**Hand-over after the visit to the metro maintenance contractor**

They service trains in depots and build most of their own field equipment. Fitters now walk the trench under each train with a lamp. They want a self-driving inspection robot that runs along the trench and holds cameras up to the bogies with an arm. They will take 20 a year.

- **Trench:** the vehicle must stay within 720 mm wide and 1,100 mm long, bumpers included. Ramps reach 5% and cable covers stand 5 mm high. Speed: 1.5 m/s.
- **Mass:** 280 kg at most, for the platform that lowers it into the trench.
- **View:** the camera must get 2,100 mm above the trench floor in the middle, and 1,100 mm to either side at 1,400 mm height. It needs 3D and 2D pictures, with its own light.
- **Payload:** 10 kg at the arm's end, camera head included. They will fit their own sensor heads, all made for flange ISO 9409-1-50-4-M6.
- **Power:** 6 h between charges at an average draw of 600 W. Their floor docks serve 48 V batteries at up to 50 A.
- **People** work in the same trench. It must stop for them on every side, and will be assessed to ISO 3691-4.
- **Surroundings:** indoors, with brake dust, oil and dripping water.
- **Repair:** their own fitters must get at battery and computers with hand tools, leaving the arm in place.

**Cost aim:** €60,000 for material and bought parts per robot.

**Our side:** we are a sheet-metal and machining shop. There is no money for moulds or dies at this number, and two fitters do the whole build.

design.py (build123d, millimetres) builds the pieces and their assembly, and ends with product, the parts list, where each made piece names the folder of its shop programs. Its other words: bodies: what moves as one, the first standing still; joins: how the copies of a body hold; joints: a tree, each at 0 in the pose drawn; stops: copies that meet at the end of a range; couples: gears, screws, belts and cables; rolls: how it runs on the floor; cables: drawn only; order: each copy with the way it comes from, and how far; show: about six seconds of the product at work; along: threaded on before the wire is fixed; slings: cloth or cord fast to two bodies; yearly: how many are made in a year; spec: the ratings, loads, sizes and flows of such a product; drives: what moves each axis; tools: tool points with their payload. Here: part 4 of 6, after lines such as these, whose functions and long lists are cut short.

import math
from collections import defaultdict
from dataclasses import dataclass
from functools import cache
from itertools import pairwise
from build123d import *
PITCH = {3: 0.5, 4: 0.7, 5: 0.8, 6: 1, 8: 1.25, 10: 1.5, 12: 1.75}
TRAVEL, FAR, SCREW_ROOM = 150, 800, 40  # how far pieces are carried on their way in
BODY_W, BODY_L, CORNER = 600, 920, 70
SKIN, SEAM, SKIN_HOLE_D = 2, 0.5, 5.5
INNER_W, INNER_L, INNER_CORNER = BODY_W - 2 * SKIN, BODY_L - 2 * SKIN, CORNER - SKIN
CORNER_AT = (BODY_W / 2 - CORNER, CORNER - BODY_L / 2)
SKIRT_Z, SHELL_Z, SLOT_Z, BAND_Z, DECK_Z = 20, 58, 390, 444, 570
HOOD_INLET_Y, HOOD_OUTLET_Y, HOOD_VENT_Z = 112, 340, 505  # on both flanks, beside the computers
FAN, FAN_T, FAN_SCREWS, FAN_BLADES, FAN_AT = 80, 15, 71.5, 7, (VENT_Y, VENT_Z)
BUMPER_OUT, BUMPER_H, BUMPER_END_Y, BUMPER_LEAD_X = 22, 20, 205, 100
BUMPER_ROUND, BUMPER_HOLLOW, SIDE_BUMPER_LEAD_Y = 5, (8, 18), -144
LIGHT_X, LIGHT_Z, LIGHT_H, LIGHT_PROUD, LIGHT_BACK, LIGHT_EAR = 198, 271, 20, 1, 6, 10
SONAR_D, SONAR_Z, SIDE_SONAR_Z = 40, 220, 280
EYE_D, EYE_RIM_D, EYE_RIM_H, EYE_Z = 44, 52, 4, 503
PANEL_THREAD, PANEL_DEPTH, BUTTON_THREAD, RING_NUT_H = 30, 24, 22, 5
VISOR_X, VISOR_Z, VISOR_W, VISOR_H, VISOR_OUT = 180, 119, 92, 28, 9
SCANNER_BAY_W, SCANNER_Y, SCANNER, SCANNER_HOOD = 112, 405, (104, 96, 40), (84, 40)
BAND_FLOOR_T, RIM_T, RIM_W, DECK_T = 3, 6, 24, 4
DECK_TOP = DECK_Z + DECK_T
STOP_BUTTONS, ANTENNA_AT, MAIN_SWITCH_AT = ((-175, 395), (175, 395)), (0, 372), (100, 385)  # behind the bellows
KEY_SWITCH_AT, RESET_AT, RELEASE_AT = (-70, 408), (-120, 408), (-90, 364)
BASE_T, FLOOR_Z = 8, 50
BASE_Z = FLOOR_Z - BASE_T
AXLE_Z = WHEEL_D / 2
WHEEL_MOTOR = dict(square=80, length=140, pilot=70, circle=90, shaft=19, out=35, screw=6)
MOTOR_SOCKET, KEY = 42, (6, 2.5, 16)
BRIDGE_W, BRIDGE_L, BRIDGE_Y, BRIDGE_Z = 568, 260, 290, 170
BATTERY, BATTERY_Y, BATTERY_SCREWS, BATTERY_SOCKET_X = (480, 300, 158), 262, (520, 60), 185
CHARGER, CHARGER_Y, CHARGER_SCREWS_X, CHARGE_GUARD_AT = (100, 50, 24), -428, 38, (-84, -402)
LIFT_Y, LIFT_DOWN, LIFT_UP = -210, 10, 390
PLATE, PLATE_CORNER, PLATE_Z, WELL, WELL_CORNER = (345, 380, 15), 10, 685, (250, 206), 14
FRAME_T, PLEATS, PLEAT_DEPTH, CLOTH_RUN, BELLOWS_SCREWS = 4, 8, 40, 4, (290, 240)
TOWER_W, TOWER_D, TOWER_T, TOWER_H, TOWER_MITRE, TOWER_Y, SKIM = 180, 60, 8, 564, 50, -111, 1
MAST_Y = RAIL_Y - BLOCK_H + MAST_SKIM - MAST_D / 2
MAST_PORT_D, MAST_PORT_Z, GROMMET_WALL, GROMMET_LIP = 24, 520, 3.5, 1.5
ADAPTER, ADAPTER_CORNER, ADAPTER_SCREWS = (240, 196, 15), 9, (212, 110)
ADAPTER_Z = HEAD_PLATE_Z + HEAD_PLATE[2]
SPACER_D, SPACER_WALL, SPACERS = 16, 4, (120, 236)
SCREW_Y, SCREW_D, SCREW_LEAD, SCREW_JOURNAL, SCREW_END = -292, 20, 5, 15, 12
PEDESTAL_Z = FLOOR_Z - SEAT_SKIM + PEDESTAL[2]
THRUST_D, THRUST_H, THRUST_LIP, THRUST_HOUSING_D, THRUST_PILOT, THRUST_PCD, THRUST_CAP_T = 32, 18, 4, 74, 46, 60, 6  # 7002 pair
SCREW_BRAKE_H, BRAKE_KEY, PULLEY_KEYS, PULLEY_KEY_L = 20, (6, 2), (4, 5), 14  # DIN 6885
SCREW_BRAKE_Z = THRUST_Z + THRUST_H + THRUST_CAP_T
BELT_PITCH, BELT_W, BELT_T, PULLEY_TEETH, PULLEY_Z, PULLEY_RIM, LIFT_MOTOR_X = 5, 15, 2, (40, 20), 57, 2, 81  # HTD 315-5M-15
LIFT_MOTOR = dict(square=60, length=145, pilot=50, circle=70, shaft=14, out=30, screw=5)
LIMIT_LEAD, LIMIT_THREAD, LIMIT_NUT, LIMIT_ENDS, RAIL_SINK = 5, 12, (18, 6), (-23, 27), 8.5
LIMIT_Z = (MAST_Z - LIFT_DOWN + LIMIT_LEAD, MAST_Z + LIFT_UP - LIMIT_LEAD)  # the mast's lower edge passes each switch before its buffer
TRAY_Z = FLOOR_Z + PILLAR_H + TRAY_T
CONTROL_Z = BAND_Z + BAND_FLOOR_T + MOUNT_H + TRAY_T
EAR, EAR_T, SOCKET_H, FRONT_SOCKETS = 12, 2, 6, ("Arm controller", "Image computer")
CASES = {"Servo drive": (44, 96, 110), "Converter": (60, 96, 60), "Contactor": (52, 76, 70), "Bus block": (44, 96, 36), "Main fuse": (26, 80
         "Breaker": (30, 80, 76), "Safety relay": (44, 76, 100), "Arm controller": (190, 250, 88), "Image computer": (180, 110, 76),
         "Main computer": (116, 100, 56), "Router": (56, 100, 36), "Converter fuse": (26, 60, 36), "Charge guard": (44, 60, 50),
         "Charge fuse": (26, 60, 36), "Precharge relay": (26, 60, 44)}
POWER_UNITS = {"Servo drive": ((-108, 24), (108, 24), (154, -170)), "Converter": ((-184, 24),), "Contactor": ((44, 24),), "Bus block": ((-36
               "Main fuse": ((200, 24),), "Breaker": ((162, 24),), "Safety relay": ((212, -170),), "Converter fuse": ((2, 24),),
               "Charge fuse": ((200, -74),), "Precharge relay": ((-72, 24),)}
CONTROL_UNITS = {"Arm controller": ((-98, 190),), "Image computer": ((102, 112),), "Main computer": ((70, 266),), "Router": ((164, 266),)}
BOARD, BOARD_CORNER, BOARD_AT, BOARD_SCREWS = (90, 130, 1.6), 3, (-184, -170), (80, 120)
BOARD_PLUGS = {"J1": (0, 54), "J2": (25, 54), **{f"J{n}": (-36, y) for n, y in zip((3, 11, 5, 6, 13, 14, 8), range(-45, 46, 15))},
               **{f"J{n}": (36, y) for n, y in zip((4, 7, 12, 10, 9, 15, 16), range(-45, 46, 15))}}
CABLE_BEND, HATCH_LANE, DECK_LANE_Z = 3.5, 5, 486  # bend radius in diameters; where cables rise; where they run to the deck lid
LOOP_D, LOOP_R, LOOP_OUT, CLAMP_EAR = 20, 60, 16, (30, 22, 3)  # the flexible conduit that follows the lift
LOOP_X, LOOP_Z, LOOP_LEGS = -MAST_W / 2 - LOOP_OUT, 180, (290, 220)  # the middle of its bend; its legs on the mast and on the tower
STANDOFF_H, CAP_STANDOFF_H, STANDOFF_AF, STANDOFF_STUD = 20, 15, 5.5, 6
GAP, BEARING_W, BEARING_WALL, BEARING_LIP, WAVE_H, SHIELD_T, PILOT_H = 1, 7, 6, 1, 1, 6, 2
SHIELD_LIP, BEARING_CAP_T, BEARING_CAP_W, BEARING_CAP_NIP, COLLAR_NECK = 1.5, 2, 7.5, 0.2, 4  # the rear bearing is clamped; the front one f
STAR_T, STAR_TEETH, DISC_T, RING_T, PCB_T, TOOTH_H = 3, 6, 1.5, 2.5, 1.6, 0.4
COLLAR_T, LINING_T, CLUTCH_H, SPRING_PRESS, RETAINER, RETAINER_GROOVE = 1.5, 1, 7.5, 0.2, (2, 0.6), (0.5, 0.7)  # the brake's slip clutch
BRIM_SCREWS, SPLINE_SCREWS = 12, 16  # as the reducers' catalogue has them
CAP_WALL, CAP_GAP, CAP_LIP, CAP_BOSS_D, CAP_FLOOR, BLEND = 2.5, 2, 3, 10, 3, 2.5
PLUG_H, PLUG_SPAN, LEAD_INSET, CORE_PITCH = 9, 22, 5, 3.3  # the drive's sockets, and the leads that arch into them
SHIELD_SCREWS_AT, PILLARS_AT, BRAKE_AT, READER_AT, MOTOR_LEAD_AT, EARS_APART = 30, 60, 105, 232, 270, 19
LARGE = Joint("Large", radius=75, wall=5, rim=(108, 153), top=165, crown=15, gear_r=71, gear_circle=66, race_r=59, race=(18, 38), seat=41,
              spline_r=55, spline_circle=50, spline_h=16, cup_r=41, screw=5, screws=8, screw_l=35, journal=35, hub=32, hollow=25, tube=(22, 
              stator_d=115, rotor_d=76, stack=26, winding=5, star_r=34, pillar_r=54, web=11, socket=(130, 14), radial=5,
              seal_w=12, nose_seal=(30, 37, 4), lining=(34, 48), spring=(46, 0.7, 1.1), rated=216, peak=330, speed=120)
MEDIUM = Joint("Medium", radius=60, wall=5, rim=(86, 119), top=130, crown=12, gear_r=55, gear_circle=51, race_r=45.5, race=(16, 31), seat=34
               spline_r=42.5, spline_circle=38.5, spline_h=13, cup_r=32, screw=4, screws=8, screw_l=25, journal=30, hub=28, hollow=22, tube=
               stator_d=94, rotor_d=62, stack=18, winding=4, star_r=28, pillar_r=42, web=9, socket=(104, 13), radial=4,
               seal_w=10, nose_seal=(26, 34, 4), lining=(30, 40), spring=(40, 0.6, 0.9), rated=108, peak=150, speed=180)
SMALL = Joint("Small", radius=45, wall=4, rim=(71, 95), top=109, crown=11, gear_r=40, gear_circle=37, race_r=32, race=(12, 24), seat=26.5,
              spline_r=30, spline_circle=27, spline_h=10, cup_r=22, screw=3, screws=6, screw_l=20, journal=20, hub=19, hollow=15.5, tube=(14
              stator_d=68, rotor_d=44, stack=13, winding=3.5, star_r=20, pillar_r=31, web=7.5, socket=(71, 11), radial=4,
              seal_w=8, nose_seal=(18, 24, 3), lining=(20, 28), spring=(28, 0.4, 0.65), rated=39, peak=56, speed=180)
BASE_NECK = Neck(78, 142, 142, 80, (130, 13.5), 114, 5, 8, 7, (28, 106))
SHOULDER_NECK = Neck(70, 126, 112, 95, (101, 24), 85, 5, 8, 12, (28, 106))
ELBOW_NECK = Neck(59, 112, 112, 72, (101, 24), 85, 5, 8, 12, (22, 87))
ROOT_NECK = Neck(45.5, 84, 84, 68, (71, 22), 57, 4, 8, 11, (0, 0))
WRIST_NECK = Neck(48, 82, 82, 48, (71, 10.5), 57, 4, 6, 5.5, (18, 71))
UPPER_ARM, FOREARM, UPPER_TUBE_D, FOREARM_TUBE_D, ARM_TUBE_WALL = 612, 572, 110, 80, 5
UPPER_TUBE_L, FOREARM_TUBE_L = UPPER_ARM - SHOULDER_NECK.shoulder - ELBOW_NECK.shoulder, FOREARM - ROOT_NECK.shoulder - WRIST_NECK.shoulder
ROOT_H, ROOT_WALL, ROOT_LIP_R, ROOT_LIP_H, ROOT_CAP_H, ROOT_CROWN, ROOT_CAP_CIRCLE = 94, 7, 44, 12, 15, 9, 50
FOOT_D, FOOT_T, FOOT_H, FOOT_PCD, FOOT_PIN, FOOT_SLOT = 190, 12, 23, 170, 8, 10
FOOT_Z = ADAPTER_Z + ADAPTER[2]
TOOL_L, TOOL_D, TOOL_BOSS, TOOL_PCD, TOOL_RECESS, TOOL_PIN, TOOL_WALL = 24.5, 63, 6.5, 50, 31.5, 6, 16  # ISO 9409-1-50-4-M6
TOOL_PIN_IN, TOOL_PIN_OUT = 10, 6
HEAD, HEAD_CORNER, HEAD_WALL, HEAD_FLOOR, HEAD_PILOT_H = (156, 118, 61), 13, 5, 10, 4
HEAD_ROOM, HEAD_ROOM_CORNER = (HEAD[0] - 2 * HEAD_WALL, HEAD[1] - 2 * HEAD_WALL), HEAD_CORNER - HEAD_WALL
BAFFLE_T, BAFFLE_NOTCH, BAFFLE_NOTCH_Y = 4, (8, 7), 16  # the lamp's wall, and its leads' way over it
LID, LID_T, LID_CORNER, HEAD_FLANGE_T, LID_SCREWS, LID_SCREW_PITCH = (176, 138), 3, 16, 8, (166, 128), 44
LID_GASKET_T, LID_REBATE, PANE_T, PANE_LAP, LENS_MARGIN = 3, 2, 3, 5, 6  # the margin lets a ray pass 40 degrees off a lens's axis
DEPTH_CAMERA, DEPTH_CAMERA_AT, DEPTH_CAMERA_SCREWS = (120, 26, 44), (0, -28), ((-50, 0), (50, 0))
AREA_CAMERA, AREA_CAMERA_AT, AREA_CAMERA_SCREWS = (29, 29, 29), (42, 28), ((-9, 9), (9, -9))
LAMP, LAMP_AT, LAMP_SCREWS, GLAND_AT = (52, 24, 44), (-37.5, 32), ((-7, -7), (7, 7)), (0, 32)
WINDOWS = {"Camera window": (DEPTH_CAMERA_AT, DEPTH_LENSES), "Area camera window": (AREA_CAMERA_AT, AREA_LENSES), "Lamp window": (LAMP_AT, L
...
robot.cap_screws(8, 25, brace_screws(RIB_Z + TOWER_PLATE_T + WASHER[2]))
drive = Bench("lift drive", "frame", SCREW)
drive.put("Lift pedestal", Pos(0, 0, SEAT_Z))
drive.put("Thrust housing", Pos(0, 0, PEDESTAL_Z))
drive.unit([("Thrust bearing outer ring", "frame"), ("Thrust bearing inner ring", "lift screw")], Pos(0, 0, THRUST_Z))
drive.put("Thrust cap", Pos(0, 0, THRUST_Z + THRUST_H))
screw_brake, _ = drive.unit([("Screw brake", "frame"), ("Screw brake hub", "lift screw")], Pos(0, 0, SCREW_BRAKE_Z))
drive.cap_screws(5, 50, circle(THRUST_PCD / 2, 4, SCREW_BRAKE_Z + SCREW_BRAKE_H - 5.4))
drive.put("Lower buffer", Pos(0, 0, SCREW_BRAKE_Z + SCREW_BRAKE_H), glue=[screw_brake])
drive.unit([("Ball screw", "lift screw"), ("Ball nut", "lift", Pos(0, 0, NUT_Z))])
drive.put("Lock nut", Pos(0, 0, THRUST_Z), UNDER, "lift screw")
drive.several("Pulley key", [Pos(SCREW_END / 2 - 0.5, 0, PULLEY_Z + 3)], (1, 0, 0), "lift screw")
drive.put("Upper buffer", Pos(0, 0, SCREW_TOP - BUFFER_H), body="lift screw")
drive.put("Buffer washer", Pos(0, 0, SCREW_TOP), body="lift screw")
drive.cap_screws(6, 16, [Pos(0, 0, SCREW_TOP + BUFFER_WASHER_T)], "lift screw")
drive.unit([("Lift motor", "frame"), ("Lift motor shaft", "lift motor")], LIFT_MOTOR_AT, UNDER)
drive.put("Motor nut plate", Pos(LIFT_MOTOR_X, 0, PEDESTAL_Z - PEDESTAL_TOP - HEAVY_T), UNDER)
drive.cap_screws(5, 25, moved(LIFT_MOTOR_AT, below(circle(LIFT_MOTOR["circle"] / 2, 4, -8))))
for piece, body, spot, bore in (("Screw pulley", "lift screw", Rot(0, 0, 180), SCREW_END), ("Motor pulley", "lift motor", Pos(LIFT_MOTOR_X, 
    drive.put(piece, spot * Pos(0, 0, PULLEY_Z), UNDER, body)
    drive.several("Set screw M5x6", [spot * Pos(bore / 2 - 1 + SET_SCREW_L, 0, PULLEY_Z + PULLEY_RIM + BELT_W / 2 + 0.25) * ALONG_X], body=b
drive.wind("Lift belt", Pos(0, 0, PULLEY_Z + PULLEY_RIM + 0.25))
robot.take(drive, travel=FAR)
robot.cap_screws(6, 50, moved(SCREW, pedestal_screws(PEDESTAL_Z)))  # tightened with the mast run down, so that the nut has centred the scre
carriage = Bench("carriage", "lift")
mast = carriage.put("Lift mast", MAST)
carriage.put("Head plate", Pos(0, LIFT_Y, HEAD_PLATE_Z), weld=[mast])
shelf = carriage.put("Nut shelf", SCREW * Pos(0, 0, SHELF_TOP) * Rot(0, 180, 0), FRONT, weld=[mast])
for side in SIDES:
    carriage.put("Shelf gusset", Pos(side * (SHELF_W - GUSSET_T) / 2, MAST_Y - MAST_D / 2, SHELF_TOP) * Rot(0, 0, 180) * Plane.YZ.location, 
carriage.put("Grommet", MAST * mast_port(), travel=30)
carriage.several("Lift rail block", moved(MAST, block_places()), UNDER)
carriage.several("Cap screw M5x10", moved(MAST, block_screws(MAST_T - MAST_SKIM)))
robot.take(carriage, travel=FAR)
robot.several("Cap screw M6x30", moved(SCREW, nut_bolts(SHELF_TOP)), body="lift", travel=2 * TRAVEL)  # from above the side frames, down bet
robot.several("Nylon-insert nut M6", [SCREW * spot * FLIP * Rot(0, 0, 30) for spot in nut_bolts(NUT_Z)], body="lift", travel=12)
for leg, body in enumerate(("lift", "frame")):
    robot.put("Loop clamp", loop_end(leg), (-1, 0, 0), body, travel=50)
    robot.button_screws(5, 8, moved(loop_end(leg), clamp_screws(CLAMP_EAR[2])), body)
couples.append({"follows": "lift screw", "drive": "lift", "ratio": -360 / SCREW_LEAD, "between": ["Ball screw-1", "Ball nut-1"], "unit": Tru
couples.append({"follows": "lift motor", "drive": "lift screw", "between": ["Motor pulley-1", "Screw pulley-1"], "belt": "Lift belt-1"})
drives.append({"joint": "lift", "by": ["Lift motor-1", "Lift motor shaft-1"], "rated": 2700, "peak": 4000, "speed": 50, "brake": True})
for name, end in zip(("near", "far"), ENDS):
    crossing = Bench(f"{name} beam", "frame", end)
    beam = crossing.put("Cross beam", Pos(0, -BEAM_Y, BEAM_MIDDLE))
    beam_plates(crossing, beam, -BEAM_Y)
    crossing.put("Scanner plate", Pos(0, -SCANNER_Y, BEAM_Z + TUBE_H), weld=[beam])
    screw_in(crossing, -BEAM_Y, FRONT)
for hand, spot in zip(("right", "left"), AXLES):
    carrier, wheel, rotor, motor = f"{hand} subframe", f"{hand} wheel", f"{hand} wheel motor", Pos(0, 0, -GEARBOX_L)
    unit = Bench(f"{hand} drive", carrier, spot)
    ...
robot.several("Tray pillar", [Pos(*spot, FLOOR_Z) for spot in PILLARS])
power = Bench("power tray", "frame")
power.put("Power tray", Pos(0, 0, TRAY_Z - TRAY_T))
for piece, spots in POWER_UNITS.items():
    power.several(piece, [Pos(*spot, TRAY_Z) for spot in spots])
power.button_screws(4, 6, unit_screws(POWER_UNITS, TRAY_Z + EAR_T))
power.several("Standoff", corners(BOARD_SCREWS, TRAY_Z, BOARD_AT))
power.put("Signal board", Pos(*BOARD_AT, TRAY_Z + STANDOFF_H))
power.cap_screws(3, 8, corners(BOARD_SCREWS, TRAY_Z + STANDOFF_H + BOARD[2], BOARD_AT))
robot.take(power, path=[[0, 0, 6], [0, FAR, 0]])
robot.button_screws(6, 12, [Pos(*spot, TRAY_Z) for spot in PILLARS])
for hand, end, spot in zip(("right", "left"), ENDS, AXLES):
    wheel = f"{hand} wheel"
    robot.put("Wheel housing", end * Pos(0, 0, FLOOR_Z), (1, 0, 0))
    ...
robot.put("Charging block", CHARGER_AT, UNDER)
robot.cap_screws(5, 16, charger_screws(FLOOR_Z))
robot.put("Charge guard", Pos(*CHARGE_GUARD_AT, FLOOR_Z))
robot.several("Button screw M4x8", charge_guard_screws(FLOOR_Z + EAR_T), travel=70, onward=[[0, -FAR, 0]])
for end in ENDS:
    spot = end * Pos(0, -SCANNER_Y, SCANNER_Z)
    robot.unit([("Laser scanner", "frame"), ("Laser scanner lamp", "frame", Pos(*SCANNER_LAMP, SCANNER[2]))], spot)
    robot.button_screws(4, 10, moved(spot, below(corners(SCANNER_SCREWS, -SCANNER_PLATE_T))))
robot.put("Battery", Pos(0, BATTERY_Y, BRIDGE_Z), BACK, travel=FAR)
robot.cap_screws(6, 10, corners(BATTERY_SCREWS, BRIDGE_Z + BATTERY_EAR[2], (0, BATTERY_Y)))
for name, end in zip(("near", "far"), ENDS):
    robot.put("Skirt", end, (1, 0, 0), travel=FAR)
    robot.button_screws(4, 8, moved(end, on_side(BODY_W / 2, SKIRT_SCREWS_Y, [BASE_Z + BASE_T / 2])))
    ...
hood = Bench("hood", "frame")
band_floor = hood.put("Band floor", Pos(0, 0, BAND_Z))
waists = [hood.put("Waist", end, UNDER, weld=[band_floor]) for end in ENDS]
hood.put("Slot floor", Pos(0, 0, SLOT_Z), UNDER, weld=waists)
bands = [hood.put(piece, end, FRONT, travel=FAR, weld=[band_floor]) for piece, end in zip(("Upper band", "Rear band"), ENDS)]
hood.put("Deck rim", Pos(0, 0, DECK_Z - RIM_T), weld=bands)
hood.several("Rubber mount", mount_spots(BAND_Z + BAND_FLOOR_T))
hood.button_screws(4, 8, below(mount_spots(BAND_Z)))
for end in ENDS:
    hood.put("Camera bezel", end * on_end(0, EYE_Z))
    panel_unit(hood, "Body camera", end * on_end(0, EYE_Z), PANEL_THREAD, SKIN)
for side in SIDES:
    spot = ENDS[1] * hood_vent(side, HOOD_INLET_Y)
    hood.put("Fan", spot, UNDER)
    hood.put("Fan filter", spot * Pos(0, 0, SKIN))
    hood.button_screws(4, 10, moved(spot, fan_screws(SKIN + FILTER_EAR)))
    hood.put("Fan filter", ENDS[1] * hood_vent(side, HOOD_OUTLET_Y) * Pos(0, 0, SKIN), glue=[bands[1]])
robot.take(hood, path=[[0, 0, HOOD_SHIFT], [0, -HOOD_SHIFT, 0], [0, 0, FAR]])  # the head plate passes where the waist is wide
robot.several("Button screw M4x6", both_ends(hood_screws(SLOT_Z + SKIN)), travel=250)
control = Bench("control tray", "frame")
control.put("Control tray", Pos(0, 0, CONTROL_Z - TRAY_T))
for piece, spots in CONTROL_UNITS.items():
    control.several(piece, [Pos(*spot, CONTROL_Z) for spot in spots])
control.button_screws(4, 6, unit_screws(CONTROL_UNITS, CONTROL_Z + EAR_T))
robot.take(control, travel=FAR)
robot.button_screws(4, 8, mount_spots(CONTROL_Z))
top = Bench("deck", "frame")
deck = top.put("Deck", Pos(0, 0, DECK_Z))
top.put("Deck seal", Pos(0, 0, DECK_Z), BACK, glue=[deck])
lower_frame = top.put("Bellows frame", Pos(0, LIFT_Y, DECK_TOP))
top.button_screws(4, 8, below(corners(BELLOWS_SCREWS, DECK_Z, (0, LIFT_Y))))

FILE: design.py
bellows = top.put("Bellows", Pos(0, LIFT_Y, DECK_TOP + FRAME_T), glue=[lower_frame])
top.put("Bellows frame", Pos(0, LIFT_Y, PLATE_Z - FRAME_T), body="lift", glue=[bellows])
robot.take(top, travel=FAR)
controls = Bench("deck lid", "frame")
controls.put("Deck lid", Pos(0, 0, DECK_Z))
for piece, spot in (*[("Emergency stop button", spot) for spot in STOP_BUTTONS], ("Antenna", ANTENNA_AT), ("Key switch", KEY_SWITCH_AT),
                    ("Reset button", RESET_AT), ("Brake release switch", RELEASE_AT)):
    panel_unit(controls, piece, Pos(*spot, DECK_TOP), BUTTON_THREAD, DECK_T)
for piece, way in (("Main switch", UNDER), (f"Ring nut M{BUTTON_THREAD}", ABOVE), ("Main switch handle", ABOVE)):
    controls.put(piece, Pos(*MAIN_SWITCH_AT, DECK_TOP), way)
robot.take(controls)
robot.sunk_screws(4, 10, deck_screws(DECK_TOP))
PLATE_TOP = Pos(0, LIFT_Y, PLATE_Z + PLATE[2])
robot.several("Plate spacer", corners(SPACERS, ADAPTER_Z, (0, LIFT_Y)), body="lift")
arm_plate = robot.put("Arm plate", Pos(0, LIFT_Y, PLATE_Z), body="lift")
robot.sunk_screws(6, 60, moved(PLATE_TOP, corners(SPACERS, 0)), "lift")
robot.sunk_screws(4, 20, moved(PLATE_TOP, corners(BELLOWS_SCREWS, 0)), "lift")
lining = Bench("well liner", "lift", Pos(0, LIFT_Y, ADAPTER_Z))
half_liner = lining.put("Well liner", glue=[arm_plate])
lining.put("Well liner", ENDS[1], FRONT, weld=[half_liner], glue=[arm_plate])
robot.take(lining)


# ---------------------------------------------------------------- arm
def arm_joint(name, size, housing, case, output, case_body, output_body, case_moves):
    """Builds one joint on a bench of its own, with its axis, its rotor and its drive."""
    rotor_body, star_body, kind = f"{name} rotor", f"{name} brake star", size.name
    bench = Bench(f"{name} joint", case_body, case)
    turned = case.inverse() * output
    barrel = bench.put(housing)
    stator = bench.put(f"{kind} stator", glue=[barrel])
    spindle = Bench(f"{name} rotor", rotor_body, case)
    shaft = spindle.put(f"{kind} rotor shaft")
    rotor = spindle.put(f"{kind} rotor", glue=[shaft])
    rings = [(f"{kind} ball bearing inner ring", rotor_body), (f"{kind} ball bearing outer ring", case_body)]
    front, _ = spindle.unit(rings, Pos(0, 0, size.front), UNDER)
    shield = Bench(f"{name} shield", case_body, case)
    shield.put(f"{kind} end shield")
    rear, _ = shield.unit(rings, Pos(0, 0, size.ledge))
    shield.put(f"{kind} bearing cap", Pos(0, 0, size.collar_z))
    shield.cap_screws(3, 8, bearing_cap_screws(size, size.collar_z + BEARING_CAP_T))
    spindle.take(shield)
    joins.extend([inner, shaft, "press"] for inner in (front, rear))
    collar = spindle.put(f"{kind} brake collar", Pos(0, 0, size.collar_z), press=[shaft])
    bench.put(f"{kind} wave spring", Pos(0, 0, size.front - WAVE_H))
    bench.take(spindle, travel=200)
    bench.cap_screws(3, 12, circle(size.shield_circle, 3, size.shield_top, SHIELD_SCREWS_AT))
    lining = bench.put(f"{kind} friction ring", Pos(0, 0, size.star_z - LINING_T), body=rotor_body, glue=[collar])
    star = bench.put(f"{kind} brake star", Pos(0, 0, size.star_z), body=star_body)
    bench.put(f"{kind} brake spring", Pos(0, 0, size.star_z + STAR_T), body=rotor_body)
    bench.wind(f"{kind} retaining ring", Pos(0, 0, size.groove_z), rotor_body)
    bench.put(f"{kind} code disc", Pos(0, 0, size.disc_z), body=rotor_body, glue=[shaft])
    flexspline = bench.put(f"{kind} flexspline", way=UNDER)
    generator = bench.put(f"{kind} wave generator", way=UNDER, body=rotor_body, press=[shaft])
    bench.unit([(f"{kind} output bearing outer ring", case_body), (f"{kind} output bearing inner ring", output_body, turned)], way=UNDER)
    bench.cap_screws(size.screw, size.screw_l, below(circle(size.gear_circle, BRIM_SCREWS, size.race[0])))
    spline = bench.put(f"{kind} circular spline", turned, UNDER, output_body)
    bench.put(f"{kind} seal", way=UNDER, press=[barrel])
    flanged = Bench(f"{name} output", output_body, output)
    flange = flanged.put(f"{kind} output flange")
    tube = flanged.put(f"{kind} cable tube", glue=[flange])
    flanged.put(f"{kind} rotor seal", Pos(0, 0, nose_seal_z(size)), press=[flange])
    bench.take(flanged, UNDER, 200)
    bench.cap_screws(size.screw, size.screw_l, [turned * spot * Pos(0, 0, -size.screw - 0.4) for spot in flange_screws(size)], output_body)
    bench.put(f"{kind} encoder ring", Pos(0, 0, tube_span(size)[1] - RING_T), body=output_body, glue=[tube])
    for piece, angle in (("Brake solenoid", BRAKE_AT), ("Encoder head", READER_AT)):
        bench.put(piece, Rot(0, 0, angle) * Pos(size.star_r + 10, 0, size.shield_top))
        bench.cap_screws(3, 8, ear_spots(size, angle, size.shield_top + 2))
    bench.several("Standoff", circle(size.pillar_r, 3, size.shield_top, PILLARS_AT))
    bench.put(f"{kind} joint drive", Pos(0, 0, size.board_z))
    bench.several("Cap standoff", circle(size.pillar_r, 3, size.board_z + PCB_T, PILLARS_AT))
    bench.wind(f"{kind} cap gasket", glue=[barrel])
    parent, child = (output_body, case_body) if case_moves else (case_body, output_body)
    # A turn each way from the joint's own zero; within it the controller keeps the links off each other, the body and the outside cable.
    hinge(name, parent, child, case, range=[side * ARM_RANGE - POSE[name] for side in SIDES])
    hinge(rotor_body, case_body, rotor_body, case)
    hinge(star_body, rotor_body, star_body, case * Pos(0, 0, size.star_z), holds_by=[lining, star])
    couples.append({"follows": rotor_body, "drive": name, "ratio": -GEAR_RATIO if case_moves else GEAR_RATIO, "between": [generator, flexspline if case_moves else spline], "unit": True})
    wired.append((size, case, case_body))
    drives.append({"joint": name, "by": [stator, rotor], "rated": size.rated, "peak": size.peak, "speed": size.speed, "brake": True})
    return bench


def hung_from(output, size, neck):
    """The housing whose neck sits in this output flange."""
    return output * Pos(0, 0, -size.reach) * neck_place(neck).inverse()


FOOT = Pos(0, LIFT_Y, FOOT_Z)
OUT_1 = FOOT * Pos(0, 0, FOOT_H + LARGE.reach)
CASE_1 = OUT_1 * Rot(0, 0, 90 + POSE["base"])
OUT_2 = CASE_1 * neck_place(BASE_NECK) * Pos(0, 0, LARGE.reach)
CASE_2 = OUT_2 * Rot(0, 0, 180 + POSE["shoulder"])
UPPER_TUBE = CASE_2 * neck_place(SHOULDER_NECK)
CASE_3 = CASE_2 * Pos(UPPER_ARM, 0, SHOULDER_NECK.height - ELBOW_NECK.height) * Rot(0, 0, 180)
OUT_3 = CASE_3 * Rot(0, 0, 180 + POSE["elbow"])
ROOT = OUT_3 * Pos(0, 0, -MEDIUM.reach) * FLIP
FOREARM_TUBE = ROOT * neck_place(ROOT_NECK)
CASE_4 = ROOT * Pos(FOREARM, 0, ROOT_NECK.height - WRIST_NECK.height) * Rot(0, 0, 180)
OUT_4 = CASE_4 * Rot(0, 0, 180 + POSE["wrist 1"])
CASE_5 = hung_from(OUT_4, SMALL, WRIST_NECK)
OUT_5 = CASE_5 * Rot(0, 0, POSE["wrist 2"])
CASE_6 = hung_from(OUT_5, SMALL, WRIST_NECK)
OUT_6 = CASE_6 * Rot(0, 0, POSE["wrist 3"])
TOOL = OUT_6 * Pos(0, 0, -SMALL.reach) * FLIP
CAMERA = TOOL * Pos(0, 0, TOOL_L)
HOLDERS = moved(FOREARM_TUBE, holder_places())
FITTING = CASE_1 * fitting_place()

arm = Bench("arm", "lift")
arm.take(arm_joint("base", LARGE, "Base housing", CASE_1, OUT_1, "turret", "lift", True))
arm.put("Conduit fitting", FITTING, body="turret")
arm.take(arm_joint("shoulder", LARGE, "Shoulder housing", CASE_2, OUT_2, "upper arm", "turret", True))
arm.sunk_screws(LARGE.radial, 16, moved(OUT_2, socket_screws(LARGE)), "turret")
near, far = tube_screws(UPPER_TUBE_D, UPPER_TUBE_L, SHOULDER_NECK, ELBOW_NECK)
arm.put("Upper arm tube", UPPER_TUBE, body="upper arm")
arm.sunk_screws(SHOULDER_NECK.screw, 12, moved(UPPER_TUBE, near), "upper arm")
arm.take(arm_joint("elbow", MEDIUM, "Elbow housing", CASE_3, OUT_3, "upper arm", "forearm", False), (-1, 0, 0))
arm.sunk_screws(ELBOW_NECK.screw, 12, moved(UPPER_TUBE, far), "upper arm")
root = arm.put("Forearm root", ROOT, body="forearm")
arm.sunk_screws(MEDIUM.radial, 16, moved(OUT_3, socket_screws(MEDIUM)), "forearm")
arm.wind("Root cap gasket", ROOT * Pos(0, 0, ROOT_H), "forearm", glue=[root])
arm.put("Root cap", ROOT * Pos(0, 0, ROOT_H), body="forearm")
arm.several("Cap screw M3x8", moved(ROOT, circle(ROOT_CAP_CIRCLE, 3, ROOT_H + CAP_FLOOR, PILLARS_AT)), body="forearm")
near, far = tube_screws(FOREARM_TUBE_D, FOREARM_TUBE_L, ROOT_NECK, WRIST_NECK)
arm.put("Forearm tube", FOREARM_TUBE, body="forearm")
arm.sunk_screws(ROOT_NECK.screw, 12, moved(FOREARM_TUBE, near), "forearm")
for spot in HOLDERS:
    arm.put("Conduit holder", spot, (1, 0, 0), "forearm")
    arm.button_screws(4, 8, moved(spot, holder_screws(HOLDER_WALL)), "forearm")
arm.take(arm_joint("wrist 1", SMALL, "Wrist housing", CASE_4, OUT_4, "forearm", "inner wrist", False), (-1, 0, 0))
arm.sunk_screws(WRIST_NECK.screw, 12, moved(FOREARM_TUBE, far), "forearm")
arm.take(arm_joint("wrist 2", SMALL, "Wrist housing", CASE_5, OUT_5, "inner wrist", "outer wrist", False), (-1, 0, 0))
arm.sunk_screws(SMALL.radial, 16, moved(OUT_4, socket_screws(SMALL)), "inner wrist")
arm.take(arm_joint("wrist 3", SMALL, "Wrist housing", CASE_6, OUT_6, "outer wrist", "head", False), (-1, 0, 0))
arm.sunk_screws(SMALL.radial, 16, moved(OUT_5, socket_screws(SMALL)), "outer wrist")

head = Bench("camera head", "head", CAMERA)
# All dowels are m6 in reamed H7 holes; drawn at their nominal size
head.put("Dowel 6x16", Pos(TOOL_PCD / 2, 0, -TOOL_PIN_IN), press=[head.put("Tool flange", Pos(0, 0, -TOOL_L))])
head.put("Camera housing")
head.cap_screws(6, 12, circle(TOOL_PCD / 2, 4, HEAD_FLOOR - 6.4))
for piece, spot in (("Depth camera", DEPTH_CAMERA_AT), ("Area camera", AREA_CAMERA_AT), ("Head lamp", LAMP_AT)):
    head.put(piece, Pos(*spot, HEAD_FLOOR))
head.cap_screws(3, 16, below(camera_screws(0)))
head.put("Cable gland", gland_place())
head.put("Camera gasket", Pos(0, 0, HEAD[2] - LID_REBATE))
glazed = Bench("camera lid", "head", CAMERA * Pos(0, 0, HEAD[2]))
lid = glazed.put("Camera lid")
for piece, (spot, _) in WINDOWS.items():
    glazed.put(piece, Pos(*spot), UNDER, glue=[lid])
head.take(glazed)
head.cap_screws(3, 12, lid_screws(HEAD[2] + LID_T))
arm.take(head)
arm.sunk_screws(SMALL.radial, 16, moved(OUT_6, socket_screws(SMALL)), "head")
footing = Bench("foot on its adapter", "lift")
adapter = footing.put("Arm adapter", Pos(0, LIFT_Y, ADAPTER_Z))
for spot in moved(FOOT, circle(FOOT_PCD / 2, 2, -12, 0)):
    footing.put("Dowel 8x20", spot, press=[adapter])
footing.wind("Well seal", Pos(0, LIFT_Y, ADAPTER_Z), glue=[adapter])
footing.put("Foot", FOOT)
footing.cap_screws(8, 25, moved(FOOT, circle(FOOT_PCD / 2, 4, FOOT_T)))
arm.take(footing, UNDER)
arm.sunk_screws(LARGE.radial, 16, moved(OUT_1, socket_screws(LARGE)))
robot.take(arm, travel=FAR)
robot.several("Cap screw M8x25", corners(ADAPTER_SCREWS, FOOT_Z, (0, LIFT_Y)), body="lift")
for size, case, body in wired:  # the caps go on last, when the leads between the joints are plugged
    robot.put(f"{size.name} cap", case, body=body)
    robot.several("Cap screw M3x8", moved(case, circle(size.pillar_r, 3, cap_seat(size) + CAP_FLOOR, PILLARS_AT)), body=body)

# ================================================================ cables
# 48 V, 80 A, in two 16 mm2 leads: battery, main fuse, main switch on the deck lid, breaker, contactor, bus block. Every load lies behind the main switch.
#   The safety relay starts the precharge relay, which fills the drives' capacitors through 10 ohm (5 A). Its monitor passes the safety relay's 24 V on to
#   the contactor's coil only when less than 3 V stand across the contacts, and gives up after 1 s. Through a 25 A fuse each, the bus block feeds
#   two wheel drives and the lift drive (15 A each, 45 A peak) and the arm controller (10 A, 25 A peak), in twin cables of 2.5 mm2.
# Charging, 50 A, in two 10 mm2 leads with a 63 A fuse at each end: contacts, charge guard, charge fuse, the main fuse's output stud; the minus lead joins
#   the battery's at the breaker's inlet. So the dock reaches only the battery while the main switch is locked off. The guard's diode leaves the bare contacts dead.
# 24 V, 20 A: converter, from behind the breaker through its own fuse. Its fused outputs feed the safety relay, the signal board, both computers, the four fans,
#   the router and the arm controller's logic; the router powers the body cameras, and the safety relay feeds the scanners and the servo drives' logic.
# Wheel and lift motors: one cable for phases and brake, one for the encoder, each from its servo drive; the lift drive also lifts the screw brake.
#   The drives share a CAN line from the main computer. The brake release switch puts 24 V on the wheel brakes and holds the stop circuit open, for pushing.
# Arm: two 48 V cores and a data cable run from joint drive to joint drive through the hollow shafts: 2.5 mm2 behind the 25 A fuse up to the elbow,
#   1.5 mm2 behind the elbow drive's 15 A fuse. The data cable also carries 24 V for logic and encoders, which stay alive through every stop.
#   Each drive has leads to its stator, brake solenoid and encoder head.
# Head: the cameras' cable runs from the image computer through the base joint and on outside the arm, with two Ethernet pairs for each camera
#   and one pair with 24 V 2 A for both cameras and the lamp. The area camera triggers the lamp.
# Stop circuit: the key switch, both stop buttons, the four bumpers and both scanners' fields open the safety relay. Its instant outputs have all drives brake
#   under control. After 0.8 s its delayed outputs take safe torque off in two channels at each servo drive and the arm controller, and the brakes close.
#   Stop buttons, bumpers and key then also drop the contactor, whose mirror contact the relay watches, and only the reset button closes it again.
# Signal board: outputs for the four light strips, inputs for four sonars, four range sensors and the lift's two limit switches.
#   Each kind of lead has a plug of its own: supply JST VH 2 pins, lamps XH 2 pins, sensors XH 3 pins, CAN with its shield XH 4 pins.
# A drawn cable holds all the cores of its line; its plugs, and the ties that hold it to trays and beams, are left out
cables = []
POWER, SUPPLY, DATA, SAFETY, SENSOR, SHEATH = "orange rubber", "red rubber", "green rubber", "yellow rubber", "grey rubber", "black rubber"


def on(body, place, *spots):
    return [(body, Vector(point(place, *spot))) for spot in spots]


def fixed(*spots):
    return on("frame", HERE, *spots)


def rounded_way(way, radius):
    """Points and directions along straight runs, whose corners are rounded."""
    through = [(*way[0], way[1][1] - way[0][1])]
    for (_, before), (body, corner), (_, after) in zip(way, way[1:], way[2:]):
        come, go = (corner - before).normalized(), (after - corner).normalized()
        half = math.radians(come.get_angle(go)) / 2
        middle = corner + (go - come).normalized() * radius * (1 / math.cos(half) - 1) if half > 0.05 else corner
        ends = radius * math.tan(half)
        through += [(body, corner - come * ends, come), (body, middle, come + go), (body, corner + go * ends, go)] if half > 0.05 else [(body, middle, come + go)]
    return through + [(*way[-1], way[-1][1] - way[-2][1])]


def cable(d, finish, through):
    cables.append({"d": d, "finish": finish, "through": [[body, numbers(spot), numbers(way.normalized())] for body, spot, way in through]})


def lead(d, finish, way):
    cable(d, finish, rounded_way(way, CABLE_BEND * d))


def socket(name, along=0, across=0, copy=0):
    """A point on a unit's strip of sockets."""
    _, length, height = CASES[name]
    (x, y), floor = ({**POWER_UNITS, **CONTROL_UNITS}[name][copy], TRAY_Z if name in POWER_UNITS else CONTROL_Z)
    return (x + along, y - length / 2 - SOCKET_H, floor + height / 2) if name in FRONT_SOCKETS else (x + across, y + along, floor + height + SOCKET_H)


def plug(reference):
    x, y = BOARD_PLUGS[reference]
    return BOARD_AT[0] + x, BOARD_AT[1] + y, TRAY_Z + STANDOFF_H + BOARD[2]


def rise(start, z, *via):
    """Straight up or down from a socket, then level through the given places."""
    return [start, (*start[:2], z), *[(*spot, z) for spot in via]]


def to_deck(start, z, hatch, lane, end):
    """From a socket on the power tray up through the hood's hatch, along the side of the control tray and up into a unit on the deck lid."""
    return fixed(*rise(start, z, hatch), *[(*spot, DECK_LANE_Z) for spot in (hatch, (lane, hatch[1]), (lane, end[1]), end[:2])], end)


def hop(d, finish, start, z, end, *via):
    lead(d, finish, fixed(*rise(start, z, *via), (*end[:2], z), end))


def from_hatch(end):
    """Up through the hood's hatch into a socket that faces forward."""
    return [(end[0], HATCH_LANE, end[2]), end]


# ---------------------------------------------------------------- supply
battery_plug = (BATTERY_Y - BATTERY[1] / 2 - 8, BRIDGE_Z + BATTERY[2] - 17)
fuse_in = socket("Main fuse", 26)
lead(9, POWER, fixed((fuse_in[0], *battery_plug), (*fuse_in[:2], battery_plug[1]), fuse_in))
switch_x, switch_y = MAIN_SWITCH_AT
lead(9, POWER, to_deck(socket("Main fuse", -22), 404, (134, -8), 226, (switch_x, switch_y - 12, DECK_TOP - 44)))
lead(9, POWER, to_deck(socket("Breaker", 30, 5.5), 392, (134, -20), 237, (switch_x, switch_y + 12, DECK_TOP - 44)))
minus_in = socket("Breaker", 30, -5.5)
lead(9, SHEATH, fixed((minus_in[0], *battery_plug), (*minus_in[:2], battery_plug[1]), minus_in))
hop(9, SHEATH, socket("Breaker", -24, -5.5), 356, socket("Bus block", 28, -6))
hop(9, POWER, socket("Breaker", -24, 5.5), 345, socket("Contactor", -24))
hop(9, POWER, socket("Contactor", 28), 300, socket("Bus block", 36))
hop(3, POWER, socket("Precharge relay", -22), 290, socket("Contactor", -32, -8))
hop(3, POWER, socket("Precharge relay", 22), 286, socket("Contactor", 19, -8))
hop(7, POWER, socket("Bus block", 18), 330, socket("Servo drive", 18))
hop(7, POWER, socket("Bus block", 4, 5), 330, socket("Servo drive", 4, copy=1))
hop(7, POWER, socket("Bus block", -12, 6), 366, socket("Servo drive", 34, copy=2), (154, 12))
lead(7, POWER, fixed(socket("Bus block", HATCH_LANE - 24, -6), *from_hatch(socket("Arm controller", 56))))
hop(6, POWER, socket("Breaker", -33), 306, socket("Converter fuse", -20), (132, -22), (40, -22))
hop(6, POWER, socket("Converter fuse", -4), 372, socket("Converter", 36), (-40, 84), (-130, 84))
charge_y, guard_z = CHARGER_Y + 10, FLOOR_Z + CASES["Charge guard"][2] + SOCKET_H
hop(7, POWER, (-4, charge_y, BASE_Z), 135, (CHARGE_GUARD_AT[0], CHARGE_GUARD_AT[1] + 16, guard_z))
for finish, start, z, x, high, end in ((POWER, (CHARGE_GUARD_AT[0], charge_y, guard_z), 160, 272, 296, socket("Charge fuse", -20)),
                                       (SHEATH, (4, charge_y, BASE_Z), 140, 263, 306, socket("Breaker", 19, -5.5))):
    lead(7, finish, fixed(*rise(start, z, (x, charge_y), (x, -160)), (x, -160, high), (x, end[1] - 8, high), (*end[:2], high), end))
hop(7, POWER, socket("Charge fuse", 12), 280, socket("Main fuse", -32))
hop(5, SUPPLY, socket("Converter", -36), 290, plug("J1"))
hop(4, SUPPLY, socket("Converter", -22, -6), 358, socket("Safety relay", 28, -6), (-190, -31), (206, -31))
lead(5, SUPPLY, fixed(*rise(socket("Converter", -16, 6), 402, (50, HATCH_LANE)), *from_hatch(socket("Image computer", -52))))
hop_up = rise(socket("Converter", 2), 412, (10, HATCH_LANE))
lead(5, SUPPLY, fixed(*hop_up, (10, HATCH_LANE, 560), (10, 226, 560), (70, 226, 560), socket("Main computer", -40)))
router_in = socket("Router", 27, 6)
lead(4, SUPPLY, fixed(*rise(socket("Converter", 10, 6), 420, (22, HATCH_LANE)), *rise((22, HATCH_LANE, 500), 556, (22, 200), (190, 200), (190, router_in[1] - 30), router_in[:2])[1:], router_in))
hop(5, DATA, socket("Main computer", 0, 6), 548, socket("Router", 0, -6))
lead(4, SUPPLY, fixed(*rise(socket("Converter", 28, -6), 428, (-128, HATCH_LANE)), (-128, HATCH_LANE, 484), (-160, 20, socket("Arm controller")[2]), socket("Arm controller", -62)))
fan_x, (fan_y, fan_z) = INNER_W / 2 - FAN_T, (along + FAN / 2 - 8 for along in FAN_AT)
lead(3, SUPPLY, fixed(*rise(socket("Converter", -8, -6), fan_z - 5, (-236, 16), (-236, -fan_y), (-fan_x, -fan_y))))
lead(3, SUPPLY, fixed(*rise(socket("Converter", 20, 6), 345, (-150, 96), (266, 96), (266, fan_y)), (266, fan_y, fan_z - 5), (fan_x, fan_y, fan_z - 5)))
for side, start, y in ((-1, socket("Converter", -28, 6), -12), (1, socket("Converter", 16, -6), 42)):
    hatch, inlet = (side * 136, y), (side * fan_x, HOOD_INLET_Y - FAN / 2 + 8, HOOD_VENT_Z - FAN / 2 + 8)
    lead(3, SUPPLY, fixed(*rise(start, 410, hatch), (*hatch, 456), (side * 266, y, 456), (side * 266, *inlet[1:]), inlet))

# ---------------------------------------------------------------- motors and their bus
MOTOR_LANE_Y = 104  # between tray and battery; the free bend under it follows the subframe's swing
for copy, (hand, (x, _)) in enumerate(zip(("left", "right"), POWER_UNITS["Servo drive"])):
    for d, finish, across in ((7, POWER, -6), (5, DATA, 6)):
        end = socket("Servo drive", 28, across, copy)
        lead(d, finish, on(f"{hand} subframe", HERE, (x + across, WHEEL_MOTOR["square"] / 2 + 12, AXLE_Z), (x + across, MOTOR_LANE_Y, AXLE_Z)) +
             fixed((x + across, MOTOR_LANE_Y, 336), (*end[:2], 336), end))

for d, finish, side in ((6, POWER, 1), (5, DATA, -1)):
    y, z, end = SCREW_Y + 8 * side, PEDESTAL_Z + MOTOR_SOCKET + 7 * side, socket("Servo drive", -36, 6 * side, 2)
    lead(d, finish, fixed((LIFT_MOTOR_X + LIFT_MOTOR["square"] / 2 + 12, y, z), (end[0], y, z), (end[0], y, 330), (*end[:2], 330), end))
brake_z, brake_in = SCREW_BRAKE_Z + SCREW_BRAKE_H / 2, socket("Servo drive", -24, 8, 2)
lead(3, SUPPLY, fixed((0, SCREW_Y - THRUST_HOUSING_D / 2, brake_z), *[(x, SCREW_Y - 60, brake_z) for x in (0, 172)], (172, -316, brake_z), (172, -316, 322), (*brake_in[:2], 322), brake_in))
lead(4, SUPPLY, to_deck(socket("Servo drive", -26, -8), 404, (-134, -30), -236, (*RELEASE_AT, DECK_TOP - 45)))
hop(4, SUPPLY, socket("Servo drive", -26, 8), 326, socket("Servo drive", -26, -8, 1))
can_up = socket("Servo drive", HATCH_LANE - 24)
lead(4, DATA, fixed(can_up, (*can_up[:2], 563), (can_up[0], 246, 563), (70, 246, 563), socket("Main computer", -20)))
hop(4, DATA, socket("Servo drive", 38), 322, socket("Servo drive", 38, copy=1), (-108, 96), (108, 96))
hop(4, DATA, socket("Servo drive", -36, 6, copy=1), 320, socket("Servo drive", 10, copy=2), (114, -160))
hop(4, DATA, socket("Servo drive", -36, -6), 320, plug("J2"), (-114, -42), (-159, -42))

# ---------------------------------------------------------------- stop circuit
hop(4, SAFETY, socket("Safety relay", 21), 390, socket("Precharge relay", -8), (212, -46), (-72, -46))  # start
hop(3, SAFETY, socket("Precharge relay", 11), 282, socket("Contactor", 8, -8))  # coil
hop(4, SAFETY, socket("Safety relay", 28, 6), 376, socket("Contactor", 0), (218, 24))  # mirror contact
hop(4, SAFETY, socket("Safety relay", -32, 6), 324, socket("Servo drive", -12, 6, 2))
hop(4, SAFETY, socket("Safety relay", -18, 6), 384, socket("Servo drive", -12, 6, 1), (226, -150), (226, -60), (114, -60))
hop(4, SAFETY, socket("Safety relay", 2, 6), 380, socket("Servo drive", -8, 6), (218, -30), (-102, -30))
lead(4, SAFETY, fixed(*rise(socket("Safety relay", 14, -6), 422, (206, -31), (-70, -31)), (-70, -31, CONTROL_Z + CASES["Arm controller"][2] / 2), socket("Arm controller", 28)))
left_stop, right_stop = ((*spot, DECK_TOP - 45) for spot in STOP_BUTTONS)
panel = [(*spot, DECK_TOP - 45) for spot in (RELEASE_AT, KEY_SWITCH_AT, RESET_AT, STOP_BUTTONS[0])]
for start, end in pairwise(panel):
    hop(4, SAFETY, (start[0] - 4, *start[1:]), 500, (end[0] + 4, *end[1:]))
hop(4, SAFETY, (left_stop[0] - 4, *left_stop[1:]), 472, (right_stop[0] - 4, *right_stop[1:]))
relay_in = socket("Safety relay", 14, 6)
lead(4, SAFETY, fixed(*rise((right_stop[0] + 4, *right_stop[1:]), 505, (250, right_stop[1]), (250, -40), (134, -40)), (134, -40, 368), (134, relay_in[1], 368), (*relay_in[:2], 368), relay_in))
bumper_z = SHELL_Z + BUMPER_H / 2
near_in, far_in = socket("Safety relay", -26), socket("Safety relay", -8)
lead(4, SAFETY, fixed((BUMPER_LEAD_X, -BODY_L / 2, bumper_z), (BUMPER_LEAD_X, -390, bumper_z), (BUMPER_LEAD_X, -390, 316), (near_in[0], -390, 316), (*near_in[:2], 316), near_in))
lead(4, SAFETY, fixed((-BUMPER_LEAD_X, BODY_L / 2, bumper_z), (-BUMPER_LEAD_X, 428, bumper_z), (-BUMPER_LEAD_X, 428, 316), (254, 428, 316), (254, far_in[1], 316), (*far_in[:2], 316), far_in))
left_y, left_in, right_in = -SIDE_BUMPER_LEAD_Y, socket("Safety relay", -32, -6), socket("Safety relay", 8)
lead(4, SAFETY, fixed((BODY_W / 2, -left_y, bumper_z), (282, -left_y, bumper_z), (282, -left_y, 330), (246, right_in[1], 330), (*right_in[:2], 330), right_in))
lead(4, SAFETY, fixed((-BODY_W / 2, left_y, bumper_z), (-274, left_y, bumper_z), (-274, left_y, 326), (-274, -360, 326), (left_in[0], -360, 326), (*left_in[:2], 326), left_in))
for side, z, via, along in ((-1, 368, [(206, -395)], -18), (1, 366, [(240, 395), (240, -168)], 2)):
    end = socket("Safety relay", along, -6)
    lead(5, SAFETY, fixed((SCANNER[0] / 2, side * 395, z), *[(*spot, z) for spot in (*via, end[:2])], end))

# ---------------------------------------------------------------- network
for y, x, along in ((-SCANNER_Y, 122, -40), (SCANNER_Y, 130, -26)):
    end = socket("Router", along)
    lead(5, DATA, fixed((SCANNER[0] / 2, y, 376), (x, y, 376), (x, HATCH_LANE, 376), (x, HATCH_LANE, 552), (x, end[1] - 50, 552), (end[0], end[1] - 22, 552), (*end[:2], 552), end))
for side, along in ((-1, -12), (1, 14)):
    end, tail = socket("Router", along, 6), side * (BODY_L / 2 - PANEL_DEPTH)
    lead(5, DATA, fixed((0, tail, EYE_Z), (0, side * 412, EYE_Z), (215, side * 412, EYE_Z), (215, end[1], EYE_Z), (215, end[1], 545), (*end[:2], 545), end))
for name, along, across in (("Image computer", 50, 28), ("Arm controller", 2, 40)):
    start, end = socket("Router", across, -6), socket(name, along)
    lead(4, DATA, fixed(*rise(start, 560, (end[0] - 30 if end[0] > 0 else end[0], start[1]), (end[0], 30)), (end[0], 30, end[2]), end))
hop(3, SHEATH, socket("Router", 40, 6), 535, (*ANTENNA_AT, DECK_TOP - 16), (170, 340), (ANTENNA_AT[0], 340))

# ---------------------------------------------------------------- signal board
tape_y, tail_y, range_y = -CORNER_AT[1] + INNER_CORNER - LIGHT_BACK - 2.5, BODY_L / 2 - PANEL_DEPTH, BODY_L / 2 - SKIN - 9
tape_x = LIGHT_X + 8
lead(3.5, SENSOR, fixed(*rise(plug("J3"), LIGHT_Z, (-tape_x, -400), (-tape_x, -tape_y))))
lead(3.5, SENSOR, fixed(*rise(plug("J4"), LIGHT_Z, (-150, -400), (tape_x, -400), (tape_x, -tape_y))))
lead(3.5, SENSOR, fixed(*rise(plug("J5"), LIGHT_Z, (-252, -150), (-252, 430), (-tape_x, 430), (-tape_x, tape_y))))
lead(3.5, SENSOR, fixed(*rise(plug("J6"), LIGHT_Z - 5, (-258, -130), (-258, 424), (tape_x, 424), (tape_x, tape_y))))
lead(3.5, SENSOR, fixed(*rise(plug("J7"), 250, (-140, -380), (0, -380)), (0, -380, SONAR_Z), (0, -tail_y, SONAR_Z)))
lead(3.5, SENSOR, fixed(*rise(plug("J8"), SONAR_Z + 6, (-250, -130), (-250, 420), (0, 420), (0, tail_y))))
sonar_x = BODY_W / 2 - PANEL_DEPTH
lead(3.5, SENSOR, fixed(*rise(plug("J9"), SIDE_SONAR_Z, (-240, -70), (-240, 0), (-sonar_x, 0))))
lead(3.5, SENSOR, fixed(*rise(plug("J10"), SIDE_SONAR_Z, (-160, -372), (246, -372), (246, 0), (sonar_x, 0))))
hop(3.5, SENSOR, plug("J11"), 240, (-VISOR_X, -range_y, VISOR_Z + 10))
hop(3.5, SENSOR, plug("J12"), 244, (VISOR_X, -range_y, VISOR_Z + 10), (-130, -410), (VISOR_X - 30, -410))
hop(3.5, SENSOR, plug("J13"), 238, (-VISOR_X, range_y, VISOR_Z + 10), (-256, -130), (-256, range_y - 20))
hop(3.5, SENSOR, plug("J14"), 250, (VISOR_X, range_y, VISOR_Z + 10), (-250, -130), (-250, 428), (VISOR_X - 30, 428))
for reference, z, lane in zip(("J15", "J16"), LIMIT_Z, (310, 316)):
    start = plug(reference)
    lead(3.5, SENSOR, fixed(*rise(start, lane, (start[0], -36), (0, -36), (0, -64)), (0, -64, z), (0, TOWER_Y - LIMIT_ENDS[0], z)))


# ---------------------------------------------------------------- arm
def arch_into(size, case, body, y, start, socket_x):
    """Over the board's top, and down into a socket."""
    top = size.board_z + PLUG_H + PLUG_SPAN / 2
    return on(body, case, (start, y, top), (socket_x, y, top), (socket_x, y, size.board_z + PLUG_H - 0.5))


def through_shaft(size, case, case_body, output, output_body, y):
    """From the output flange up the cable tube to its socket."""
    return on(output_body, output, (0, y, 0)) + on(case_body, case, (0, y, size.clutch_z - 12)) + arch_into(size, case, case_body, y, 0, line_sockets(size)[1])


def through_neck(size, neck, case, body, y):
    """From the neck's mouth through the window and up past the board's edge to its socket."""
    entry, rim = neck.window[1], size.bore_r - LEAD_INSET
    way = on(body, case, (neck.shoulder + neck.spigot[1] - 0.5, y, neck.height), (size.radius + 6, y, entry - 2), (rim, y, entry))
    return way + arch_into(size, case, body, y, rim, line_sockets(size)[0])


def loop_line(x, out=0):
    """From the clamp on the tower to the one on the mast; the bend rolls up by half the stroke."""
    middle, radius, bend = MAST_Y + LOOP_R, LOOP_R + out, [math.radians(angle) for angle in range(0, 181, 30)]
    return [("frame", Vector(x, middle + radius, LOOP_Z + LOOP_LEGS[1]), Vector(UNDER)),
            *[("lift", Vector(x, middle + radius * math.cos(a), LOOP_Z - radius * math.sin(a)), Vector(0, -math.sin(a), -math.cos(a))) for a in bend],
            ("lift", Vector(x, middle - radius, LOOP_Z + LOOP_LEGS[0]), Vector(ABOVE))]


def through_loop(d, finish, start, x, out, onward):
    """From a socket down through the loop, and on from the mast."""
    first, *bend, last = loop_line(x, out)
    before = fixed(start, (start[0], 14, start[2]), (x, -26, start[2]), (x, first[1].Y, start[2])) + [first[:2]]
    cable(d, finish, rounded_way(before, CABLE_BEND * d) + bend + rounded_way([last[:2]] + onward, CABLE_BEND * d))


cable(LOOP_D, SHEATH, loop_line(LOOP_X))
for finish, y, heavy, light in ((POWER, CORE_PITCH, 3.1, 2.6), (DATA, 0, 3, 3), (SHEATH, -CORE_PITCH, 3.1, 2.6)):  # single cores with thin fluoropolymer skin
    x, z = LOOP_X - 4, MAST_PORT_Z + 3
    through_loop(heavy, finish, socket("Arm controller", -30 + 3 * y), x, -y,
                 on("lift", HERE, (x, MAST_Y + y, z), (-60, MAST_Y + y, z), (0, LIFT_Y + y, z)) + through_shaft(LARGE, CASE_1, "turret", OUT_1, "lift", y))
    lead(heavy, finish, through_neck(LARGE, BASE_NECK, CASE_1, "turret", y)[::-1] + through_shaft(LARGE, CASE_2, "upper arm", OUT_2, "turret", y))
    lead(heavy, finish, through_neck(LARGE, SHOULDER_NECK, CASE_2, "upper arm", y)[::-1] + through_neck(MEDIUM, ELBOW_NECK, CASE_3, "upper arm", -y))
    lead(light, finish, through_shaft(MEDIUM, CASE_3, "upper arm", OUT_3, "forearm", y)[::-1] + on("forearm", ROOT, (0, -y, ROOT_NECK.height)) +
         through_neck(SMALL, WRIST_NECK, CASE_4, "forearm", y))
    lead(light, finish, through_shaft(SMALL, CASE_4, "forearm", OUT_4, "inner wrist", y)[::-1] + through_neck(SMALL, WRIST_NECK, CASE_5, "inner wrist", y))
    lead(light, finish, through_shaft(SMALL, CASE_5, "inner wrist", OUT_5, "outer wrist", y)[::-1] + through_neck(SMALL, WRIST_NECK, CASE_6, "outer wrist", y))
for size, case, body in wired:
    for angle, radius, low, d in joint_leads(size):
        top = size.board_z + PCB_T + CABLE_BEND * d
        lead(d, POWER if angle == MOTOR_LEAD_AT else SENSOR, on(body, case * Rot(0, 0, angle), (radius, 0, low), (radius, 0, top), (radius - CABLE_BEND * d - 0.5, 0, top)))

# ---------------------------------------------------------------- the cameras' cable
# Five loose twisted pairs, drawn as one lead, rise beside the arm's cores through the base joint, and are plugged in the fitting on its neck.
# One spiral cable runs from there to the head. Its long coil, 2.7 m of cable in 38 turns, stretches from 300 to 1,200 and spans the shoulder
# and the elbow in every pose; its short coil gives the slack for the wrist. The controller keeps it from winding round a joint.
FITTING_TOP = FITTING * fitting_head()
lead_x, lead_z, rim_x = 4.8, MAST_PORT_Z - 3, LARGE.bore_r - LEAD_INSET
through_loop(CAMERA_LEAD_D, SHEATH, socket("Image computer", -20), LOOP_X + 4, 0,
             on("lift", HERE, (LOOP_X + 4, MAST_Y, lead_z), (-60, MAST_Y, lead_z), (lead_x, LIFT_Y, lead_z), (lead_x, LIFT_Y, FOOT_Z)) + on("lift", OUT_1, (lead_x, 0, 0)) +
             on("turret", CASE_1, (lead_x, 0, LARGE.clutch_z - 12), (lead_x, 0, 150), (rim_x - 1, 9, 150), (rim_x - 1, 9, 114), (84, 11, 92), (83, 28, 70)) +
             on("turret", FITTING, (0, 0, -20), (0, 0, FITTING_L)))


def coil(start, end, pitch, body_at, sag=(0, 0, 0)):
    """The quarter turns of a coil between two points; it opens from the straight cable over its first and last turn."""
    axes, steps = Plane(start, z_dir=end - start), 4 * round((end - start).length / pitch)
    through = []
    for step in range(steps + 1):
        share, radius = step / steps, COIL_R * min(1, step / 3, (steps - step) / 3)
        out = axes.x_dir.rotate(Axis((0, 0, 0), axes.z_dir), 90 * step)
        middle = start + (end - start) * share + Vector(sag) * 4 * share * (1 - share)
        through.append((body_at(share), middle + out * radius, axes.z_dir.cross(out) * radius + axes.z_dir * pitch / (2 * math.pi)))
    return through


coil_foot, coil_head = Vector(point(FITTING_TOP, 0, 0, FITTING_HEAD[1] / 2 + 6)), Vector(point(ROOT, 66, -46, 124))
wrist_foot, wrist_head = Vector(point(CASE_6, 0, -70, 64)), Vector(point(CASE_6, -135, -48, 20))
eyes = [spot for holder in HOLDERS for spot in on("forearm", holder, (HOLDER_EYE, 0, 0))]
to_wrist = eyes[-1:] + on("forearm", ROOT, (FOREARM - 70, 33, 84)) + [("outer wrist", wrist_foot)]
to_head = [("head", wrist_head)] + on("head", CAMERA * gland_place(), (0, 0, 62), (0, 0, -8))
cable(CAMERA_CABLE_D, SHEATH, [("turret", Vector(point(FITTING_TOP)), Vector(ABOVE))] +
      coil(coil_foot, coil_head, COIL_PITCH, lambda share: "turret" if share < 0.2 else "forearm" if share > 0.9 else "upper arm", COIL_SAG))
lead(CONDUIT_D, SHEATH, [("forearm", coil_head)] + on("forearm", ROOT, (80, 14, 98)) + on("forearm", HOLDERS[0], (HOLDER_EYE, 0, -18)) + eyes)  # in its conduit along the forearm
cable(CAMERA_CABLE_D, SHEATH, rounded_way(to_wrist, CABLE_BEND * CAMERA_CABLE_D)[:-1] +
      coil(wrist_foot, wrist_head, WRIST_COIL_PITCH, lambda share: "outer wrist" if share < 0.9 else "head")[:-1] + rounded_way(to_head, CABLE_BEND * CAMERA_CABLE_D))
gland_z, notch_z, notch_y = GLAND_AT[1], HEAD[2] - LID_REBATE - BAFFLE_NOTCH[1] / 2 - 1, BAFFLE_NOTCH_Y
gland_x, area_x, lamp_x = HEAD_ROOM[0] / 2 - 3, AREA_CAMERA_AT[0] - AREA_CAMERA[0] / 2, LAMP_AT[0] + LAMP[0] / 2
lead(3, DATA, on("head", CAMERA, (gland_x, -2, gland_z - 1), (50, -2, gland_z - 1), (50, DEPTH_CAMERA_AT[1] + DEPTH_CAMERA[1] / 2, gland_z - 1)))
lead(3, DATA, on("head", CAMERA, (gland_x, 2, gland_z - 1), (46, 2, gland_z - 1), (46, AREA_CAMERA_AT[1] - AREA_CAMERA[1] / 2, gland_z - 1)))
lead(3, SUPPLY, on("head", CAMERA, (gland_x, 0, gland_z + 2.5), (56, 0, gland_z + 2.5), (16, notch_y - 2, notch_z), (-10, notch_y - 2, notch_z), (-24, 8, 46), (-32, 8, 34),
                   (-32, LAMP_AT[1] - LAMP[1] / 2, 24)))
lead(2, SENSOR, on("head", CAMERA, (area_x, notch_y + 2, gland_z), (13, notch_y + 2, gland_z), (13, notch_y + 2, notch_z), (-6, notch_y + 2, notch_z), (-6, 28, 42),
                   (lamp_x, 34, 36)))


# ================================================================ materials, finishes and bought parts' threads
STEEL, BAR, SHEET, CAST = "mild steel S235", "aluminium 6061-T6", "aluminium 5052-H32", "aluminium A356"
YELLOW, BLUE, GREY, CAP_PAINT = "#eb9a12 paint", "#1683c4 paint", "#70757b paint", "#79a5b8 paint"
FRAME_PAINT, DECK_PAINT, BLACK, PLASTIC = "#26282b paint", "#45464b paint", "#17181a paint", "black plastic"


def made(folder, material, finish):
    return {"folder": folder, "material": material, "finish": finish}


def bought(name, finish, grams, threads=(), **words):
    return {"bought": name, "finish": finish, "grams": grams, **({"threads": threads} if threads else {}), **words}


def male(d, pitch, start, end):
    return [{"male": True, "d": d, "pitch": pitch, "from": [0, 0, start], "to": [0, 0, end]}]


def female(d, depth, spots, pitch=None):
    return [{"male": False, "d": d, "pitch": pitch or PITCH[d], "from": point(spot), "to": point(spot, 0, 0, -depth)} for spot in spots]


def pillar_threads(d, height, stud):
    return male(d, PITCH[d], 0, -stud) + female(d, 2.5 * d, [Pos(0, 0, height)])


def race_threads(size):
    return female(size.screw, size.race[1] - 1 - size.spline_h, below(circle(size.spline_circle, SPLINE_SCREWS, size.spline_h, 0)))


def pulley_thread(teeth, bore):
    return female(5, pulley_r(teeth) - bore / 2, [Pos(pulley_r(teeth), 0, PULLEY_RIM + BELT_W / 2 + 0.25) * ALONG_X])

def copies(name, piece):
    return [place * piece for place in places[name]]


if __name__ == "__main__":
    assembly = Compound(children=[
        *copies("Base plate", make_base_plate()),  # Base plate
        *copies("Keel", make_keel()),  # Keel
        *copies("Frame lug", make_frame_lug()),  # Frame lug
        *copies("Castor box", make_castor_box()),  # Castor box
        *copies("Bumper bar", make_bumper_bar()),  # Bumper bar
        *copies("Battery bridge", make_battery_bridge()),  # Battery bridge
        *copies("Battery stop", make_battery_stop()),  # Battery stop
        *copies("Lift tower", make_lift_tower()),  # Lift tower
        *copies("Tower foot", make_tower_foot()),  # Tower foot
        *copies("Tower rib", make_tower_rib()),  # Tower rib
        *copies("Side frame", make_side_frame()),  # Side frame
        *copies("Cross beam", make_cross_beam()),  # Cross beam
        *copies("Tower brace", make_tower_brace()),  # Tower brace
        *copies("Beam plate", make_beam_plate()),  # Beam plate
